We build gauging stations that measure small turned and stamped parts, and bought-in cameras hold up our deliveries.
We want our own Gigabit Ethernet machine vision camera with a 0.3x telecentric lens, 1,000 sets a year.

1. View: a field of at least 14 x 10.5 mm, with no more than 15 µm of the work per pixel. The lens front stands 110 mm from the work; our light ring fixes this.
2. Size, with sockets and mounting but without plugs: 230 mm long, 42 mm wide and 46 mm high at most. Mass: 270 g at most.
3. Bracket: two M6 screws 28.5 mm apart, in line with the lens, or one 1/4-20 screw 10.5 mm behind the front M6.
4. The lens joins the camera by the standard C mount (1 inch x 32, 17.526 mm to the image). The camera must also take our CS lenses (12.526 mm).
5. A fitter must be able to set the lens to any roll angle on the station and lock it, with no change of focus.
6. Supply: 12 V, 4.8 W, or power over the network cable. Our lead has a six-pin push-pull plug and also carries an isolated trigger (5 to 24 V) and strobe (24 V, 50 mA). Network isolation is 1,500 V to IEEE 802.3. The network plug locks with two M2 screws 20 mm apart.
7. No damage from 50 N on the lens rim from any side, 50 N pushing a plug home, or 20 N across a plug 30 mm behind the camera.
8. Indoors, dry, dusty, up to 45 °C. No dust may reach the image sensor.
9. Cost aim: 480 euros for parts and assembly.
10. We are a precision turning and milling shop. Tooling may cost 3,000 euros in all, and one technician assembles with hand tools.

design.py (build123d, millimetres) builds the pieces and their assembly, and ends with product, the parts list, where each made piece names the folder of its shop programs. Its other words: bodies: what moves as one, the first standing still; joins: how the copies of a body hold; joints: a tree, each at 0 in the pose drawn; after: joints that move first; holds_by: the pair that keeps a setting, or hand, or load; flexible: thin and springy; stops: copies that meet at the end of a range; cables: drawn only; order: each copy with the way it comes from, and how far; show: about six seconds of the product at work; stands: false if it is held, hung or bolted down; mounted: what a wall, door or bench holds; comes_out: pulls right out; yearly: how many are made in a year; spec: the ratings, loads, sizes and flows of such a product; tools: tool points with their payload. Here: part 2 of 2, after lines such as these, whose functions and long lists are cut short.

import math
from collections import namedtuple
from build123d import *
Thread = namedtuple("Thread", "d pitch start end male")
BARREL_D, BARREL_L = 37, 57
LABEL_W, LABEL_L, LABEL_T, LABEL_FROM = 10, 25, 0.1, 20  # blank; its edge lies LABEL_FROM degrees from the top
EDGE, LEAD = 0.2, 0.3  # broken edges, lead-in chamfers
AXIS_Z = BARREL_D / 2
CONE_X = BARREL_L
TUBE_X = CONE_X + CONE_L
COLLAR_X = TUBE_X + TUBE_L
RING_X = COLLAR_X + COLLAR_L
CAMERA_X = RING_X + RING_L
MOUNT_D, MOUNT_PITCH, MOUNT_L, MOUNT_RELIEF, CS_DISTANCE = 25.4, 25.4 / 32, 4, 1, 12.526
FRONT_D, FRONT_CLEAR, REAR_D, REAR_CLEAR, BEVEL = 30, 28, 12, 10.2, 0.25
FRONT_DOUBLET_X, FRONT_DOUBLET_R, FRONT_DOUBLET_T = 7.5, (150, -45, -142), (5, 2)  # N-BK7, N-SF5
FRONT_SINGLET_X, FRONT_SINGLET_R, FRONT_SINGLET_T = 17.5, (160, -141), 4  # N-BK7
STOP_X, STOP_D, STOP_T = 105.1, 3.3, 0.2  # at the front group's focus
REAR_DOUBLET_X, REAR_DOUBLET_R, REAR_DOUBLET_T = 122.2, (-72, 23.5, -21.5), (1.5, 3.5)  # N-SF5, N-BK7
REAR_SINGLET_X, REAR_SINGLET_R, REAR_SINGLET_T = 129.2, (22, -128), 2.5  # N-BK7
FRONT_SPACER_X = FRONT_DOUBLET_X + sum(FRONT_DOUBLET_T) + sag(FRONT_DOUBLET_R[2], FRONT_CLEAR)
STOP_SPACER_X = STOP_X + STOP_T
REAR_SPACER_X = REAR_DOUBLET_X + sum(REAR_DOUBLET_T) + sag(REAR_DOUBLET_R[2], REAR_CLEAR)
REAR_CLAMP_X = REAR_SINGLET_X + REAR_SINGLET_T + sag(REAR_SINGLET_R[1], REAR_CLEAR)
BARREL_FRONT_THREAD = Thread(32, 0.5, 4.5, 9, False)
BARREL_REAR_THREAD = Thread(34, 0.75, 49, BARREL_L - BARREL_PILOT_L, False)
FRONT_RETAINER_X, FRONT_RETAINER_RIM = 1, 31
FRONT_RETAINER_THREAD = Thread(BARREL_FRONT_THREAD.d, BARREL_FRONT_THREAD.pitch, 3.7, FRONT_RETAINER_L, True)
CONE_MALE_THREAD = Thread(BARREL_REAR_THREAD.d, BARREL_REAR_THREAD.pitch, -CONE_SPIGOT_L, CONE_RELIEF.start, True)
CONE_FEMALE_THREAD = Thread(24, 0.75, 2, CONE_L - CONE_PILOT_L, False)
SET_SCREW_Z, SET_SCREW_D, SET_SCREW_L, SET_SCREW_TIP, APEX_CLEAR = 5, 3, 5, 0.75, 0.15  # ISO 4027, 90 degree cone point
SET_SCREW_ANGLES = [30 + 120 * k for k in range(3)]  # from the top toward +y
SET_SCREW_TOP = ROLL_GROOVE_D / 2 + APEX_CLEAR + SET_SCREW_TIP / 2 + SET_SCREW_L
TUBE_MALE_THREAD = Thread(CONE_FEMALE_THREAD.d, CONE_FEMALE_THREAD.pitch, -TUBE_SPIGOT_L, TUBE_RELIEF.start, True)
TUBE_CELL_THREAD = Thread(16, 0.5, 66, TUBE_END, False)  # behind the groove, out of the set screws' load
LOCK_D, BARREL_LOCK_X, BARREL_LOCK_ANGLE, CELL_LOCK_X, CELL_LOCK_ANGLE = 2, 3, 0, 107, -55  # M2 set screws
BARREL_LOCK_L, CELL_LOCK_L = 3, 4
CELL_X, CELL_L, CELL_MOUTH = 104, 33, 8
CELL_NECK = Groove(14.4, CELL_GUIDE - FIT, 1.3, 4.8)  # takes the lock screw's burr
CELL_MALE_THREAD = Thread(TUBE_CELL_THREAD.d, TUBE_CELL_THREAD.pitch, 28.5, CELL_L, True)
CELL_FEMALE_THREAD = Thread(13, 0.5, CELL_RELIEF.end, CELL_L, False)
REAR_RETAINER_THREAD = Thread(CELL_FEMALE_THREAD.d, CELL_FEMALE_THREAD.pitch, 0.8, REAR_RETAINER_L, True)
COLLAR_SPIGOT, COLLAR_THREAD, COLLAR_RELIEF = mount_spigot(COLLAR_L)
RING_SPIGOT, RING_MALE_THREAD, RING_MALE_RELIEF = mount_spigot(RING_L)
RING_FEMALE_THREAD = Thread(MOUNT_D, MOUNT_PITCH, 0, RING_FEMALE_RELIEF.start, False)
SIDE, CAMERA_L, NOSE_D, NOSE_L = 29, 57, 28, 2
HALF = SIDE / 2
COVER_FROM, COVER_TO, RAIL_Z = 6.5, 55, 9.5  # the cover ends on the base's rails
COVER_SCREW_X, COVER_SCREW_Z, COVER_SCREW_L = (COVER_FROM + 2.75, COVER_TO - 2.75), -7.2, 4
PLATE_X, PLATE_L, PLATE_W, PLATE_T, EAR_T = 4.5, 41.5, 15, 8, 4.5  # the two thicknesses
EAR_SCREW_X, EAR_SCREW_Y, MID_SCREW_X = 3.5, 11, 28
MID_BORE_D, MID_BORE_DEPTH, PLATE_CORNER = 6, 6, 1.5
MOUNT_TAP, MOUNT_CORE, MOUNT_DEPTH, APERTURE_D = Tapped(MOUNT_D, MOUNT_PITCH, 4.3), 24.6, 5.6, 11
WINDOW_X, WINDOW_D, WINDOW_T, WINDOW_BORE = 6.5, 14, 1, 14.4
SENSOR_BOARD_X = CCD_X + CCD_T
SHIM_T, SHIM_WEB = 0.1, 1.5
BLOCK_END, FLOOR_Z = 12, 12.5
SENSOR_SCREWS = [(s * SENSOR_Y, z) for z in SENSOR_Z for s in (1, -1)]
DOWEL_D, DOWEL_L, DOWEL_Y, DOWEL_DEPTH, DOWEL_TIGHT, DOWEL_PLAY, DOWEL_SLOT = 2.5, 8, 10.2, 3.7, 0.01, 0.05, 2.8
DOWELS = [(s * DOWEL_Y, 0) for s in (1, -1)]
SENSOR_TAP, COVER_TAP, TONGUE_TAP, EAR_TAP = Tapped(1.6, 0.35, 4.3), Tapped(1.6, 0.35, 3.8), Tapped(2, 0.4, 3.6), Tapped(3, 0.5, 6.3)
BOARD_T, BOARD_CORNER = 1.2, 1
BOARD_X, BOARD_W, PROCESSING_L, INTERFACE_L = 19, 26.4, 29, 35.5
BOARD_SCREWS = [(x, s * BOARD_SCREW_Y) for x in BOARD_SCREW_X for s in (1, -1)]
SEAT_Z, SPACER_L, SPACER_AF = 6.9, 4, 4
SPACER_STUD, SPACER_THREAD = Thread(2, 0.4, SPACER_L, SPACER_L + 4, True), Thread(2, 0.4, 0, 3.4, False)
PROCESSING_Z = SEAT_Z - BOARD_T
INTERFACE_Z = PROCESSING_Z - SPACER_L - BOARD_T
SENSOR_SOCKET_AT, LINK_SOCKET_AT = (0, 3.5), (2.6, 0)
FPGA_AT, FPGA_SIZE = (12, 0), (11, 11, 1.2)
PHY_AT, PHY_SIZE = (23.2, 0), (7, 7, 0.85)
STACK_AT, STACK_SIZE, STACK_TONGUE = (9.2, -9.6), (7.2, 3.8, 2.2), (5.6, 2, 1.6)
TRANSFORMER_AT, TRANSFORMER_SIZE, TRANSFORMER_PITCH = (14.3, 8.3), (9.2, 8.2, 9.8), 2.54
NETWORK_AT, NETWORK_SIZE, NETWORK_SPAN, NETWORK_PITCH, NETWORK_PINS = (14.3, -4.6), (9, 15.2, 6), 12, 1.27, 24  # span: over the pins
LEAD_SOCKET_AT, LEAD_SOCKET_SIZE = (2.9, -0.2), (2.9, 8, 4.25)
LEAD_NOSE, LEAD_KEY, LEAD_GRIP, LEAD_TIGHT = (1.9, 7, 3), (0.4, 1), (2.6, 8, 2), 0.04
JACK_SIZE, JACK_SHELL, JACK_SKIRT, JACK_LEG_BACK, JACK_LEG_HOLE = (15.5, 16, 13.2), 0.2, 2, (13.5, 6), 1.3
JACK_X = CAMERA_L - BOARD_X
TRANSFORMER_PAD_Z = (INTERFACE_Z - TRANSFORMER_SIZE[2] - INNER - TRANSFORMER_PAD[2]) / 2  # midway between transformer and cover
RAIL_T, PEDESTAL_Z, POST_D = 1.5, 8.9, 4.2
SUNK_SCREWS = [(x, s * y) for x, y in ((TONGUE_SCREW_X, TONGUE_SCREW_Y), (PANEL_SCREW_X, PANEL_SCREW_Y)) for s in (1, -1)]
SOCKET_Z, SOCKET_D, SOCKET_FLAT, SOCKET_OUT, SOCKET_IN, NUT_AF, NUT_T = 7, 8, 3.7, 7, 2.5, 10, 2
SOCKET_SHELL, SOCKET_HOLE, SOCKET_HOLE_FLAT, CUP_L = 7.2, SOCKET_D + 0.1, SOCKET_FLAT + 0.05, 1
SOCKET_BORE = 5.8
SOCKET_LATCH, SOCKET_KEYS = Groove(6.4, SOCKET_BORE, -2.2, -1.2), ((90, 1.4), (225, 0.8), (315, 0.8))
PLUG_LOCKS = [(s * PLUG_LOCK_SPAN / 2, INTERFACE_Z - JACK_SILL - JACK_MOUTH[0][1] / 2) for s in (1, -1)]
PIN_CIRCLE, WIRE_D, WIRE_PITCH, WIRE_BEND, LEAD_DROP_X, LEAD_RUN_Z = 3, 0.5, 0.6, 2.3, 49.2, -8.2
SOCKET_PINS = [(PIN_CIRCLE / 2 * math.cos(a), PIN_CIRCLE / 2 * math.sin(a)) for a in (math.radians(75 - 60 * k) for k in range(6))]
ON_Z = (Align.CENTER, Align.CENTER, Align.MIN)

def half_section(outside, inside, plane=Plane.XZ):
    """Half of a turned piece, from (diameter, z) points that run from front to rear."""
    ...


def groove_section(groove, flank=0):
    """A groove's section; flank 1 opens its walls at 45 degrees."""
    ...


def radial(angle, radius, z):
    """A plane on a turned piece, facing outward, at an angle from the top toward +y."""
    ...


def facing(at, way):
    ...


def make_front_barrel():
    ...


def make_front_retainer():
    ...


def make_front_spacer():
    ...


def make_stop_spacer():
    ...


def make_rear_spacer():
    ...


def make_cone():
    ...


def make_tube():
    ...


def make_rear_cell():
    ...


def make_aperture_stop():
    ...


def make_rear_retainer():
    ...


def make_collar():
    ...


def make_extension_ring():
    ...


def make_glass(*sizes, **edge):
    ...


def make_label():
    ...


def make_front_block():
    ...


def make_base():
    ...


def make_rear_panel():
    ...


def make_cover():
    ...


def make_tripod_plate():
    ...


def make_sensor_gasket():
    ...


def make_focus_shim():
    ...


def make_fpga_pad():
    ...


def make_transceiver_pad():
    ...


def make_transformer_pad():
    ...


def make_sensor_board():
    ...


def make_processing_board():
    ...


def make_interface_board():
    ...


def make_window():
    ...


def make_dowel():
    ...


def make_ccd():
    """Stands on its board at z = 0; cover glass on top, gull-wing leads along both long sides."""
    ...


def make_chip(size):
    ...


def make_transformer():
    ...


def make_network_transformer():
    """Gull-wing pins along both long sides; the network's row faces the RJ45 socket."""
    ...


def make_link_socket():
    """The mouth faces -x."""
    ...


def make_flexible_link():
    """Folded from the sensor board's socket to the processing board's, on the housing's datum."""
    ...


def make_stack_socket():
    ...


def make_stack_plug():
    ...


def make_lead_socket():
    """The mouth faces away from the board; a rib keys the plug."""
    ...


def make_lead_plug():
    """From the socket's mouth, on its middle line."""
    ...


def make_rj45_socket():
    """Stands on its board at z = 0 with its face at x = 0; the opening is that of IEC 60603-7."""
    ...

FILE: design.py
def make_round_socket():
    """Six-pin push-pull socket with an M8 x 0.5 panel thread; z = 0 is the panel's inner face."""
    panel = CAMERA_L - COVER_TO
    threaded, top = panel + NUT_T, panel + SOCKET_OUT
    shell = [(6.5, -SOCKET_IN), (6.5, -1), (NUT_AF, -1), (NUT_AF, 0), (SOCKET_D, 0), (SOCKET_D, threaded), (SOCKET_SHELL, threaded),
             (SOCKET_SHELL, top - 0.5), (SOCKET_SHELL - 0.8, top)]
    with BuildPart() as socket:
        revolve(half_section(shell, [(0, -SOCKET_IN), (0, panel + 1), (SOCKET_BORE, panel + 1), (SOCKET_BORE, top)]), Axis.Z)
        revolve(groove_section(SOCKET_LATCH._replace(start=top + SOCKET_LATCH.start, end=top + SOCKET_LATCH.end)), Axis.Z, mode=Mode.SUBTRACT)
        for angle, width in SOCKET_KEYS:
            with Locations(Location((0, 0, top), angle)):
                Box(SOCKET_BORE / 2 + EDGE, width, top - threaded, align=(Align.MIN, Align.CENTER, Align.MAX), mode=Mode.SUBTRACT)
        with Locations((0, SOCKET_FLAT, 0)):
            Box(SOCKET_D, 1, threaded, align=(Align.CENTER, Align.MIN, Align.MIN), mode=Mode.SUBTRACT)
        with Locations(*[(u, v, -SOCKET_IN - CUP_L) for u, v in SOCKET_PINS]):
            Cylinder(0.3, SOCKET_IN + CUP_L + top - 1.5, align=ON_Z)
    return socket.part


def make_board_spacer():
    with BuildPart() as spacer:
        with BuildSketch():
            RegularPolygon(SPACER_AF / 2, 6, major_radius=False)
        extrude(amount=SPACER_L)
        Cylinder(SPACER_STUD.d / 2, SPACER_STUD.end, align=ON_Z)
        chamfer(spacer.faces().sort_by(Axis.Z)[-1].edges(), LEAD)
        Cylinder(SPACER_THREAD.d / 2, SPACER_THREAD.end, align=ON_Z, mode=Mode.SUBTRACT)
    return spacer.part


def make_socket_nut():
    with BuildPart() as nut:
        with BuildSketch():
            RegularPolygon(NUT_AF / 2, 6, major_radius=False)
            Circle(SOCKET_D / 2, mode=Mode.SUBTRACT)
        extrude(amount=NUT_T)
    return nut.part


def make_screw(kind, d, length):
    """ISO 4762 cap, ISO 7045 pan, JCIS 10-70 low pan, ISO 10642 countersunk, or set screw with an ISO 4026 flat or ISO 4027 cone point."""
    tip = {"sunk": 0.1 * d, "cone": (d - SET_SCREW_TIP) / 2}.get(kind, 0.12 * d)
    shank = [(d - 2 * tip, -length), (d, tip - length)]
    pan_d, pan_h = (2.8, 0.5) if kind == "low" else {1.6: (3.2, 1.3), 2: (4, 1.6), 3: (5.6, 2.4)}[d]
    pan = [(d, 0), (pan_d, 0), (pan_d, 0.45 * pan_h), (0.85 * pan_d, 0.8 * pan_h), (0.6 * pan_d, pan_h)]
    head = {"cap": [(d, 0), (5.5, 0), (5.5, 0.9 * d), (5, d)], "pan": pan, "low": pan,
            "sunk": [(d, -0.62 * d), (2.24 * d, 0)], "set": [(d, 0)], "cone": [(d, 0)]}[kind]
    top = head[-1][1]
    with BuildPart() as screw:
        revolve(half_section(shank + head, [(0, -length), (0, top)]), Axis.Z)
        with BuildSketch(Plane.XY.offset(top)):
            if kind in ("pan", "low"):
                Rectangle(0.45 * pan_d, d / 4)
                Rectangle(d / 4, 0.45 * pan_d)
            else:
                RegularPolygon({"cap": 2.5, "sunk": 1.3}.get(kind, d / 2) / 2, 6, major_radius=False)
        extrude(amount=-1.2 if kind == "set" else -0.55 * d, mode=Mode.SUBTRACT)
    return screw.part


# ---------------------------------------------------------------- places
def on_axis(x):
    """A turned piece: its z runs along the optical axis from x."""
    return Location((x, 0, AXIS_Z), (0, 90, 0))


CAMERA = Location((CAMERA_X, 0, AXIS_Z))
OVER = Rot(180, 0, 0)  # a part on a board's underside
ACROSS = Location(Plane.YZ)
SENSOR_BOARD = CAMERA * Pos(SENSOR_BOARD_X, 0, 0) * ACROSS
PROCESSING_BOARD = CAMERA * Pos(BOARD_X, 0, PROCESSING_Z)
INTERFACE_BOARD = CAMERA * Pos(BOARD_X, 0, INTERFACE_Z)
PLATE = CAMERA * Pos(PLATE_X, 0, HALF)
ROUND_SOCKET = CAMERA * Pos(COVER_TO, 0, SOCKET_Z) * ACROSS
LEAD_SOCKET = INTERFACE_BOARD * Pos(*LEAD_SOCKET_AT) * OVER
LEAD_PLUG = LEAD_SOCKET * Pos(0, 0, LEAD_SOCKET_SIZE[2])
SET_SCREWS = [on_axis(COLLAR_X) * Location(radial(angle, SET_SCREW_TOP, SET_SCREW_Z)) for angle in SET_SCREW_ANGLES]
BARREL_LOCK = on_axis(0) * Location(radial(BARREL_LOCK_ANGLE, FRONT_RETAINER_RIM / 2 + BARREL_LOCK_L, BARREL_LOCK_X))
CELL_LOCK = on_axis(0) * Location(radial(CELL_LOCK_ANGLE, CELL_NECK.floor / 2 + CELL_LOCK_L, CELL_LOCK_X))
COVER_SCREWS = [CAMERA * Location(facing((x, s * HALF, COVER_SCREW_Z), (0, s, 0))) for x in COVER_SCREW_X for s in (1, -1)]

if __name__ == "__main__":
    link_socket, sunk_screw = make_link_socket(), make_screw("sunk", 2, 5)
    assembly = Compound(children=[
        CAMERA * make_front_block(),  # Front block-1
        CAMERA * make_base(),  # Base-1
        CAMERA * make_rear_panel(),  # Rear panel-1
        CAMERA * make_cover(),  # Cover-1
        PLATE * make_tripod_plate(),  # Tripod plate-1
        *[PLATE * Pos(EAR_SCREW_X, s * EAR_SCREW_Y, EAR_T) * make_screw("cap", 3, 10) for s in (1, -1)],  # Ear screw
        PLATE * Pos(MID_SCREW_X, 0, PLATE_T - MID_BORE_DEPTH) * make_screw("pan", 3, 5),  # Plate screw-1
        *[CAMERA * Pos(x, y, HALF) * sunk_screw for x, y in SUNK_SCREWS],  # Base screw
        *[place * make_screw("low", COVER_TAP.d, COVER_SCREW_L) for place in COVER_SCREWS],  # Cover screw
        on_axis(CAMERA_X + WINDOW_X) * make_window(),  # Window-1
        on_axis(CAMERA_X + WINDOW_X + WINDOW_T) * make_sensor_gasket(),  # Sensor gasket-1
        *[CAMERA * Pos(BLOCK_END - DOWEL_DEPTH, y, z) * ACROSS * make_dowel() for y, z in DOWELS],  # Sensor dowel
        SENSOR_BOARD * Pos(0, 0, -SHIM_T) * make_focus_shim(),  # Focus shim-1
        SENSOR_BOARD * make_sensor_board(),  # Sensor board-1
        SENSOR_BOARD * OVER * make_ccd(),  # Image sensor-1
        SENSOR_BOARD * Pos(*SENSOR_SOCKET_AT, BOARD_T) * Rot(0, 0, -90) * link_socket,  # Link socket-1
        *[SENSOR_BOARD * Pos(y, z, BOARD_T) * make_screw("pan", 1.6, 5) for y, z in SENSOR_SCREWS],  # Sensor screw
        CAMERA * make_flexible_link(),  # Flexible link-1
        PROCESSING_BOARD * make_processing_board(),  # Processing board-1
        PROCESSING_BOARD * Pos(*LINK_SOCKET_AT, BOARD_T) * link_socket,  # Link socket-2
        PROCESSING_BOARD * Pos(*FPGA_AT, BOARD_T) * make_chip(FPGA_SIZE),  # FPGA-1
        PROCESSING_BOARD * Pos(*PHY_AT, BOARD_T) * make_chip(PHY_SIZE),  # Transceiver-1
        PROCESSING_BOARD * Pos(*STACK_AT) * OVER * make_stack_plug(),  # Stack plug-1
        CAMERA * Pos(BOARD_X + FPGA_AT[0], FPGA_AT[1], PEDESTAL_Z) * OVER * make_fpga_pad(),  # FPGA pad-1
        CAMERA * Pos(BOARD_X + PHY_AT[0], PHY_AT[1], PEDESTAL_Z) * OVER * make_transceiver_pad(),  # Transceiver pad-1
        *[INTERFACE_BOARD * Pos(x, y, BOARD_T) * make_board_spacer() for x, y in BOARD_SCREWS],  # Board spacer
        INTERFACE_BOARD * make_interface_board(),  # Interface board-1
        INTERFACE_BOARD * Pos(*STACK_AT, BOARD_T) * make_stack_socket(),  # Stack socket-1
        LEAD_SOCKET * make_lead_socket(),  # Lead socket-1
        LEAD_PLUG * make_lead_plug(),  # Lead plug-1
        INTERFACE_BOARD * Pos(*TRANSFORMER_AT) * OVER * make_transformer(),  # Transformer-1
        INTERFACE_BOARD * Pos(*NETWORK_AT) * OVER * make_network_transformer(),  # Network transformer-1
        CAMERA * Pos(BOARD_X + TRANSFORMER_AT[0], TRANSFORMER_AT[1], TRANSFORMER_PAD_Z) * make_transformer_pad(),  # Transformer pad-1
        INTERFACE_BOARD * Pos(JACK_X, 0, 0) * OVER * make_rj45_socket(),  # RJ45 socket-1
        *[INTERFACE_BOARD * Pos(x, y) * OVER * make_screw("pan", 2, 4) for x, y in BOARD_SCREWS],  # Board screw
        ROUND_SOCKET * make_round_socket(),  # Round socket-1
        ROUND_SOCKET * Pos(0, 0, CAMERA_L - COVER_TO) * make_socket_nut(),  # Socket nut-1
        on_axis(RING_X) * make_extension_ring(),  # Extension ring-1
        on_axis(COLLAR_X) * make_collar(),  # Collar-1
        *[place * make_screw("cone", SET_SCREW_D, SET_SCREW_L) for place in SET_SCREWS],  # Set screw
        on_axis(TUBE_X) * make_tube(),  # Tube-1
        on_axis(COLLAR_X - 0.7 - LABEL_W) * Rot(0, 0, 180 - LABEL_FROM) * make_label(),  # Label-1
        on_axis(CONE_X) * make_cone(),  # Cone-1
        on_axis(0) * make_front_barrel(),  # Front barrel-1
        on_axis(FRONT_RETAINER_X) * make_front_retainer(),  # Front retainer-1
        BARREL_LOCK * make_screw("set", LOCK_D, BARREL_LOCK_L),  # Retainer lock screw-1
        on_axis(FRONT_DOUBLET_X) * make_glass(FRONT_D, FRONT_DOUBLET_R[:2], FRONT_DOUBLET_T[0], (BEVEL, 0)),  # Front crown-1
        on_axis(FRONT_DOUBLET_X + FRONT_DOUBLET_T[0]) * make_glass(FRONT_D, FRONT_DOUBLET_R[1:], FRONT_DOUBLET_T[1], (0, BEVEL)),  # Front flint-1
        on_axis(FRONT_SPACER_X) * make_front_spacer(),  # Front spacer-1
        on_axis(FRONT_SINGLET_X) * make_glass(FRONT_D, FRONT_SINGLET_R, FRONT_SINGLET_T),  # Front singlet-1
        on_axis(CELL_X) * make_rear_cell(),  # Rear cell-1
        CELL_LOCK * make_screw("set", LOCK_D, CELL_LOCK_L),  # Cell lock screw-1
        on_axis(STOP_X) * make_aperture_stop(),  # Aperture stop-1
        on_axis(STOP_SPACER_X) * make_stop_spacer(),  # Stop spacer-1
        on_axis(REAR_DOUBLET_X) * make_glass(REAR_D, REAR_DOUBLET_R[:2], REAR_DOUBLET_T[0], (BEVEL, 0), land=REAR_CLEAR),  # Rear flint-1
        on_axis(REAR_DOUBLET_X + REAR_DOUBLET_T[0]) * make_glass(REAR_D, REAR_DOUBLET_R[1:], REAR_DOUBLET_T[1], (0, BEVEL)),  # Rear crown-1
        on_axis(REAR_SPACER_X) * make_rear_spacer(),  # Rear spacer-1
        on_axis(REAR_SINGLET_X) * make_glass(REAR_D, REAR_SINGLET_R, REAR_SINGLET_T),  # Rear singlet-1
        on_axis(REAR_CLAMP_X) * make_rear_retainer(),  # Rear retainer-1
    ])

# ---------------------------------------------------------------- product
ALUMINIUM, BLACK = "aluminium 6061-T6", "#1b1b1e anodised aluminium"
FORWARD, BACK, UP, DOWN, NEAR = [-1, 0, 0], [1, 0, 0], [0, 0, 1], [0, 0, -1], [0, -1, 0]


def threads(*listed):
    return [{"male": t.male, "d": t.d, "pitch": t.pitch, "from": [0, 0, t.start], "to": [0, 0, t.end]} for t in listed]


def made(name, material, finish, *listed):
    piece = {"folder": name.lower().replace(" ", "_"), "material": material, "finish": finish}
    return {name: {**piece, "threads": threads(*listed)} if listed else piece}


def glass(name):
    return {"bought": name, "material": "glass", "finish": "clear"}


def part(name, finish, grams):
    return {"bought": name, "finish": finish, "grams": grams}


def put(copies, way, travel):
    return {"put": [copies] if isinstance(copies, str) else copies, "from": list(way), "travel": travel}


def several(name, *numbers):
    return [f"{name}-{k}" for k in numbers]


def outward(place):
    return list(Plane(place).z_dir)


def wire(number):
    """The wire from a pin of the round socket to the plug's pin of that number: to the side, down past the interface board's tail, forward under that board and up into the keyed plug."""
    y, z = SOCKET_PINS[number - 1]
    k = sum(v > z for _, v in SOCKET_PINS)  # the highest cup takes the outermost lane; each lane runs at a height of its own
    cup = (ROUND_SOCKET * Pos(y, z, -SOCKET_IN - CUP_L)).position
    plug = (LEAD_PLUG * Pos(0, number - 3.5, LEAD_GRIP[2])).position
    x, lane, run = CAMERA_X + LEAD_DROP_X, k * WIRE_PITCH - BOARD_W / 2, AXIS_Z + LEAD_RUN_Z - k * WIRE_PITCH
    points = [(cup, FORWARD), ((x, cup.Y - WIRE_BEND, cup.Z), NEAR), ((x, lane + WIRE_BEND, cup.Z), NEAR), ((x, lane, cup.Z - WIRE_BEND), DOWN),
              ((x, lane, run + WIRE_BEND), DOWN), ((x - WIRE_BEND, lane, run), FORWARD), ((CAMERA_X + CAMERA_L - JACK_SIZE[0], lane, run), FORWARD),
              ((plug.X + WIRE_BEND, plug.Y, run), FORWARD), ((plug.X, plug.Y, run + WIRE_BEND), UP), (plug, UP)]
    colour = ("red", "black", "yellow", "green", "white", "blue")[number - 1]
    return {"d": WIRE_D, "finish": f"{colour} plastic", "through": [["camera", list(at), list(way)] for at, way in points]}


LENS = ["Tube-1", "Label-1", "Cone-1", "Front barrel-1", "Front retainer-1", "Retainer lock screw-1", "Front crown-1", "Front flint-1",
        "Front spacer-1", "Front singlet-1", "Rear cell-1", "Cell lock screw-1", "Aperture stop-1", "Stop spacer-1", "Rear flint-1",
        "Rear crown-1", "Rear spacer-1", "Rear singlet-1", "Rear retainer-1"]
LOOSENED = {f"set screw {k}": -180 for k in (1, 2, 3)}

product = {
    "name": "Gigabit Ethernet machine vision camera with a 0.3x telecentric lens",
    "yearly": 1000,
    "pieces": {
        **made("Front barrel", ALUMINIUM, BLACK, BARREL_FRONT_THREAD, BARREL_REAR_THREAD),
        **made("Front retainer", ALUMINIUM, BLACK, FRONT_RETAINER_THREAD),
        **made("Front spacer", ALUMINIUM, BLACK),
        **made("Cone", ALUMINIUM, "aluminium", CONE_MALE_THREAD, CONE_FEMALE_THREAD),
        **made("Tube", ALUMINIUM, BLACK, TUBE_MALE_THREAD, TUBE_CELL_THREAD),
        **made("Rear cell", ALUMINIUM, BLACK, CELL_MALE_THREAD, CELL_FEMALE_THREAD),
        **made("Aperture stop", "spring steel", "blackened steel"),
        **made("Stop spacer", ALUMINIUM, BLACK),
        **made("Rear spacer", ALUMINIUM, BLACK),
        **made("Rear retainer", ALUMINIUM, BLACK, REAR_RETAINER_THREAD),
        **made("Collar", "stainless steel 303", "stainless steel", COLLAR_THREAD),
        **made("Extension ring", ALUMINIUM, BLACK, RING_FEMALE_THREAD, RING_MALE_THREAD),
        "Front block": {"folder": "front_block", "material": ALUMINIUM, "finish": BLACK,
                        "threads": [{"male": False, "d": MOUNT_D, "pitch": MOUNT_PITCH, "from": [0, 0, 0], "to": [MOUNT_TAP.depth, 0, 0]}]},
        **made("Base", ALUMINIUM, BLACK),
        **made("Rear panel", ALUMINIUM, BLACK),
        **made("Cover", "aluminium 5052-H32", "#2f7fb5 anodised aluminium"),
        **made("Tripod plate", ALUMINIUM, BLACK),
        **made("Sensor gasket", "silicone", "black rubber"),
        **made("Focus shim", "stainless steel 304", "stainless steel"),
        **made("FPGA pad", "silicone", "grey rubber"),
        **made("Transceiver pad", "silicone", "grey rubber"),
        **made("Transformer pad", "silicone", "grey rubber"),
        **made("Sensor board", "FR4", "green plastic"),
        **made("Processing board", "FR4", "green plastic"),
        **made("Interface board", "FR4", "green plastic"),
        "Front crown": glass("cemented achromat lens 30 x 7, coated"),
        "Front flint": glass("cemented achromat lens 30 x 7, coated"),
        "Front singlet": glass("biconvex lens 30 x 4, coated"),
        "Rear flint": glass("cemented achromat lens 12 x 5, coated"),
        "Rear crown": glass("cemented achromat lens 12 x 5, coated"),
        "Rear singlet": glass("biconvex lens 12 x 2.5, coated"),
        "Window": glass("optical window 14 x 1, coated"),
        "Label": {"bought": "self-adhesive polyester label 10 x 25", "material": "PET", "finish": "white plastic"},
        "Image sensor": part("CCD image sensor ICX445ALA, 1/3 inch, 1280 x 960", "dark grey plastic", 0.8),
        "FPGA": part("FPGA chip 10M16SAU169, 3.3 V, 0.8 W", "black plastic", 0.5),
        "Transceiver": part("Gigabit Ethernet transceiver chip 88E1510, 3.3 V, 0.6 W", "black plastic", 0.15),
        "Transformer": part("Fly-Buck transformer EP7, 1:1, 68 uH, 37 to 57 V in, 12 V out, 5 W, 1500 V isolation", "dark grey plastic", 2),
        "Network transformer": part("Gigabit Ethernet transformer, 4 pairs, 24 pins, at most 15.2 x 12 x 6, for PoE, 1500 V isolation", "black plastic", 2),
        "Link socket": part("FPC connector FH26-39S, 39 ways", "beige plastic", 0.1),
        "Flexible link": {**part("flexible printed cable, 39 ways, 0.3 pitch, contacts on opposite faces", "#c87a1e plastic", 0.1), "flexible": True},
        "Stack plug": part("board-to-board header DF12, 20 ways, 4 mm stack", "beige plastic", 0.1),
        "Stack socket": part("board-to-board receptacle DF12, 20 ways", "beige plastic", 0.1),
        "Lead socket": part("wire-to-board header JST BM06B-SRSS, 1 A", "white plastic", 0.15),
        "Lead plug": part("crimp plug JST SHR-06V, 1 A", "white plastic", 0.1),
        "RJ45 socket": part("shielded RJ45 socket, 8 contacts, 4 through-hole shell legs, PoE 48 V", "nickel", 3.5),
        "Round socket": {**part("push-pull panel socket HR10A-7R, 6 pins, 2 A", "nickel", 3),
                         "threads": threads(Thread(SOCKET_D, 0.5, 0, CAMERA_L - COVER_TO + NUT_T, True))},
        "Socket nut": {**part("panel nut M8 x 0.5", "nickel", 0.6), "threads": threads(Thread(SOCKET_D, 0.5, 0, NUT_T, False))},
        # All screws, and the spacers' studs, carry a nylon locking patch
        "Ear screw": {"bought": "ISO4762 M3x10", "finish": "blackened steel"},
        "Plate screw": {"bought": "ISO7045 M3x5", "finish": "stainless steel"},
        "Base screw": {"bought": "ISO10642 M2x5", "finish": "stainless steel"},
        "Cover screw": {**part("low head precision screw M1.6x4, JCIS 10-70", "stainless steel", 0.08),
                        "threads": threads(Thread(COVER_TAP.d, COVER_TAP.pitch, 0, -COVER_SCREW_L, True))},
        "Sensor dowel": {"bought": "ISO2338 2.5x8", "finish": "stainless steel"},
        "Sensor screw": {"bought": "ISO7045 M1.6x5", "finish": "stainless steel"},
        "Board spacer": {**part("hexagon spacer M2 x 4, male-female, 4 across flats", "brass", 0.5), "threads": threads(SPACER_STUD, SPACER_THREAD)},
        "Board screw": {"bought": "ISO7045 M2x4", "finish": "stainless steel"},
        "Set screw": {**part("cone point set screw M3x5, ISO 4027", "blackened steel", 0.2),
                      "threads": threads(Thread(SET_SCREW_D, 0.5, 0, -SET_SCREW_L, True))},
        "Retainer lock screw": {"bought": "ISO4026 M2x3", "finish": "blackened steel"},
        "Cell lock screw": {"bought": "ISO4026 M2x4", "finish": "blackened steel"},
    },
    "bodies": {"camera": ["Front block-1"], "collar": ["Collar-1"], "lens": LENS, **{f"set screw {k}": [f"Set screw-{k}"] for k in (1, 2, 3)}},
    "joins": [
        ["Label-1", "Tube-1", "glue"],
        # Locking compound in the lens's threads; a spanner breaks it for cleaning
        ["Front barrel-1", "Cone-1", "glue"], ["Cone-1", "Tube-1", "glue"], ["Rear retainer-1", "Rear cell-1", "glue"],
        # The pads cling by their own tack and peel off
        ["FPGA pad-1", "Base-1", "glue"], ["Transceiver pad-1", "Base-1", "glue"], ["Transformer pad-1", "Cover-1", "glue"],
        *[[copy, "Sensor board-1", "solder"] for copy in ("Image sensor-1", "Link socket-1")],
        *[[copy, "Processing board-1", "solder"] for copy in ("Link socket-2", "FPGA-1", "Transceiver-1", "Stack plug-1")],
        *[[copy, "Interface board-1", "solder"] for copy in ("Stack socket-1", "Lead socket-1", "Transformer-1", "Network transformer-1", "RJ45 socket-1")],
        *[[copy, "Front block-1", "press"] for copy in several("Sensor dowel", 1, 2)],
        ["Lead plug-1", "Lead socket-1", "press"],  # a friction lock that a hand undoes
    ],
    "joints": [
        {"name": "lens thread", "type": "screw", "on": "camera", "moves": "collar", "at": [RING_X, 0, AXIS_Z], "axis": BACK,
         "pitch": MOUNT_PITCH, "range": [-1800, 0], "comes_out": True},
        *[{"name": f"set screw {k}", "type": "screw", "on": "collar", "moves": f"set screw {k}", "at": list(place.position),
           "axis": [-v for v in outward(place)], "pitch": 0.5, "range": [-3600, 0], "comes_out": True} for k, place in enumerate(SET_SCREWS, 1)],
        {"name": "roll", "type": "hinge", "on": "collar", "moves": "lens", "at": [COLLAR_X, 0, AXIS_Z], "axis": BACK,
         "after": LOOSENED, "holds_by": ["Set screw-1", "Tube-1"]},
    ],
    "stops": [{"joint": "lens thread", "at": 0, "between": ["Collar-1", "Extension ring-1"]},
              *[{"joint": f"set screw {k}", "at": 0, "between": [f"Set screw-{k}", "Tube-1"]} for k in (1, 2, 3)]],
    # It carries nothing: the point is the middle of the lens's rim, 110 from the work
    "tools": [{"on": "Front barrel-1", "at": [0, 0, AXIS_Z], "payload_kg": 0}],
    # Supply: 48 V, 0.1 A by PoE on the RJ45 socket, or 12 V, 0.4 A on the round socket.
    # The network cable's side holds only the RJ45 contacts, the network transformer's windings toward them, the bridges, the PoE signature and switch, and the Fly-Buck converter's primary.
    # 12 V, 0.4 A: from the converter's isolated winding or from the fused inlet, each through its diode; by four pins of the stack connector to the processing board.
    # 3.3 V, 1.2 A: from the step-down on the processing board, to its logic and through the flexible link to the sensor board.
    # On the sensor board: +15 V, 20 mA (step-up and RC filter) and -8 V, 10 mA (charge pump and Zener diode) for the CCD and its driver;
    # 3.6 V, 35 mA (step-up) for the horizontal and reset clocks; 3.0 V, 30 mA (linear regulator) for the digitiser's analogue half.
    # CCD: clocked and read by the FPGA through the flexible link. Trigger and strobe: optocouplers on the interface board.
    # The six wires, on pins 1 to 6 of both the round socket and the plug: 12 V (red), ground (black), the trigger's two (5 to 24 V, about 8 mA, either way round), strobe - and + (24 V, 50 mA).
    # Earth: ground and the RJ45 shell meet the housing at its bosses and posts, the round socket's shell at its seat in the panel.
    # These, the dowels' seats and the faces that the screws of block, base, panel and cover draw together are masked in anodising.
    "cables": [wire(number) for number in range(1, 7)],
    "order": [
        put("Front block-1", UP, 30), put(several("Sensor dowel", 1, 2), BACK, 8),
        put("Window-1", BACK, 12), put("Sensor gasket-1", BACK, 12), put("Focus shim-1", BACK, 5),
        {"group": "sensor", "steps": [{"put": ["Sensor board-1"]}, put("Image sensor-1", FORWARD, 5), put("Link socket-1", BACK, 5)]},
        put("@sensor", BACK, 10), put(several("Sensor screw", 1, 2, 3, 4), BACK, 8),
        # The link is locked in the processing board before the base hides that socket; its other end is locked from the open side
        {"group": "processing", "steps": [{"put": ["Processing board-1"]}, put(["Link socket-2", "FPGA-1", "Transceiver-1"], UP, 5),
                                          put("Stack plug-1", DOWN, 5), put("Flexible link-1", FORWARD, 6)]},
        {"group": "base", "steps": [{"put": ["Base-1"]}, put(["FPGA pad-1", "Transceiver pad-1"], DOWN, 8), put("@processing", DOWN, 10),
                                    put(several("Board spacer", 1, 2, 3, 4), DOWN, 8)]},
        put("@base", UP, 16), put(several("Base screw", 1, 2), UP, 8),
        {"group": "interface", "steps": [{"put": ["Interface board-1"]}, put("Stack socket-1", UP, 5),
                                         put(["Lead socket-1", "Transformer-1", "Network transformer-1", "RJ45 socket-1"], DOWN, 5)]},
        put("@interface", DOWN, 30),
        # The panel, with its lead soldered on, slides over the RJ45 socket to the rails' ends; the lead is laid in from the side and plugged in the open
        {"group": "panel", "steps": [{"put": ["Rear panel-1"]}, put("Round socket-1", FORWARD, 15), put("Socket nut-1", BACK, 10)]},
        put("@panel", BACK, 12), put(several("Base screw", 3, 4), UP, 8),
        # The window has centred the RJ45 socket before its board is screwed down
        put(several("Board screw", 1, 2, 3, 4), DOWN, 26), put("Lead plug-1", DOWN, 14),
        {"group": "cover", "steps": [{"put": ["Cover-1"]}, put("Transformer pad-1", UP, 25)]},
        put("@cover", DOWN, 26),
        put(several("Cover screw", 1, 3), [0, 1, 0], 6), put(several("Cover screw", 2, 4), [0, -1, 0], 6),
        put("Tripod plate-1", UP, 10), put([*several("Ear screw", 1, 2), "Plate screw-1"], UP, 14), put("Extension ring-1", FORWARD, 8),
        {"group": "cell", "steps": [
            {"put": ["Rear cell-1"]}, put("Aperture stop-1", BACK, 33), put("Stop spacer-1", BACK, 33),
            put(["Rear flint-1", "Rear crown-1"], BACK, 16), put("Rear spacer-1", BACK, 12), put("Rear singlet-1", BACK, 10),
            put("Rear retainer-1", BACK, 8)]},
        {"group": "front", "steps": [
            {"put": ["Front barrel-1"]}, put("Front singlet-1", FORWARD, 24), put("Front spacer-1", FORWARD, 21),
            put(["Front crown-1", "Front flint-1"], FORWARD, 17), put("Front retainer-1", FORWARD, 11),
            put("Retainer lock screw-1", outward(BARREL_LOCK), 5)]},
        {"group": "lens", "steps": [
            {"put": ["Tube-1"]}, put("@cell", BACK, 32), put("Cone-1", FORWARD, 10), put("@front", FORWARD, 10),
            put("Cell lock screw-1", outward(CELL_LOCK), 6), put("Label-1", [0, -1, 1], 12), put("Collar-1", BACK, 14),
            *[put(f"Set screw-{k}", outward(place), 7) for k, place in enumerate(SET_SCREWS, 1)]]},
        put("@lens", FORWARD, 8),
    ],
    "show": [
        {"move": {"lens thread": -1080}, "seconds": 1.2}, {"move": {"lens thread": 0}, "seconds": 1.2},
        {"move": LOOSENED, "seconds": 0.5}, {"move": {"roll": 200}, "seconds": 1.3}, {"move": {"roll": 0}, "seconds": 1.3},
        {"move": dict.fromkeys(LOOSENED, 0), "seconds": 0.5},
    ],
    "stands": False,
    "mounted": ["Tripod plate-1"],
    # Loads: a hand leaning on the lens's rim, a plug pushed home, and a pull across the boot of a screw-locked or a plain plug
    "spec": {"grams": 242, "size": [CAMERA_X + CAMERA_L + SOCKET_OUT, BARREL_D, AXIS_Z + HALF + PLATE_T], "volts": 12, "watts": 4.8,
             "loads": [*[{"on": "Front barrel-1", "newtons": 50, "way": way, "at": [2, 0, AXIS_Z]} for way in (UP, DOWN, [0, 1, 0])],
                       {"on": "RJ45 socket-1", "newtons": 50, "way": FORWARD},
                       *[{"on": copy, "newtons": 20, "way": DOWN, "at": [CAMERA_X + CAMERA_L + 30, 0, AXIS_Z + PLUG_LOCKS[0][1]]}
                         for copy in ("Rear panel-1", "RJ45 socket-1")]],
             "mates": [["Tripod plate-1", "1/4-20"], ["Tripod plate-1", "M6"], ["Rear panel-1", "M2"]]},
}
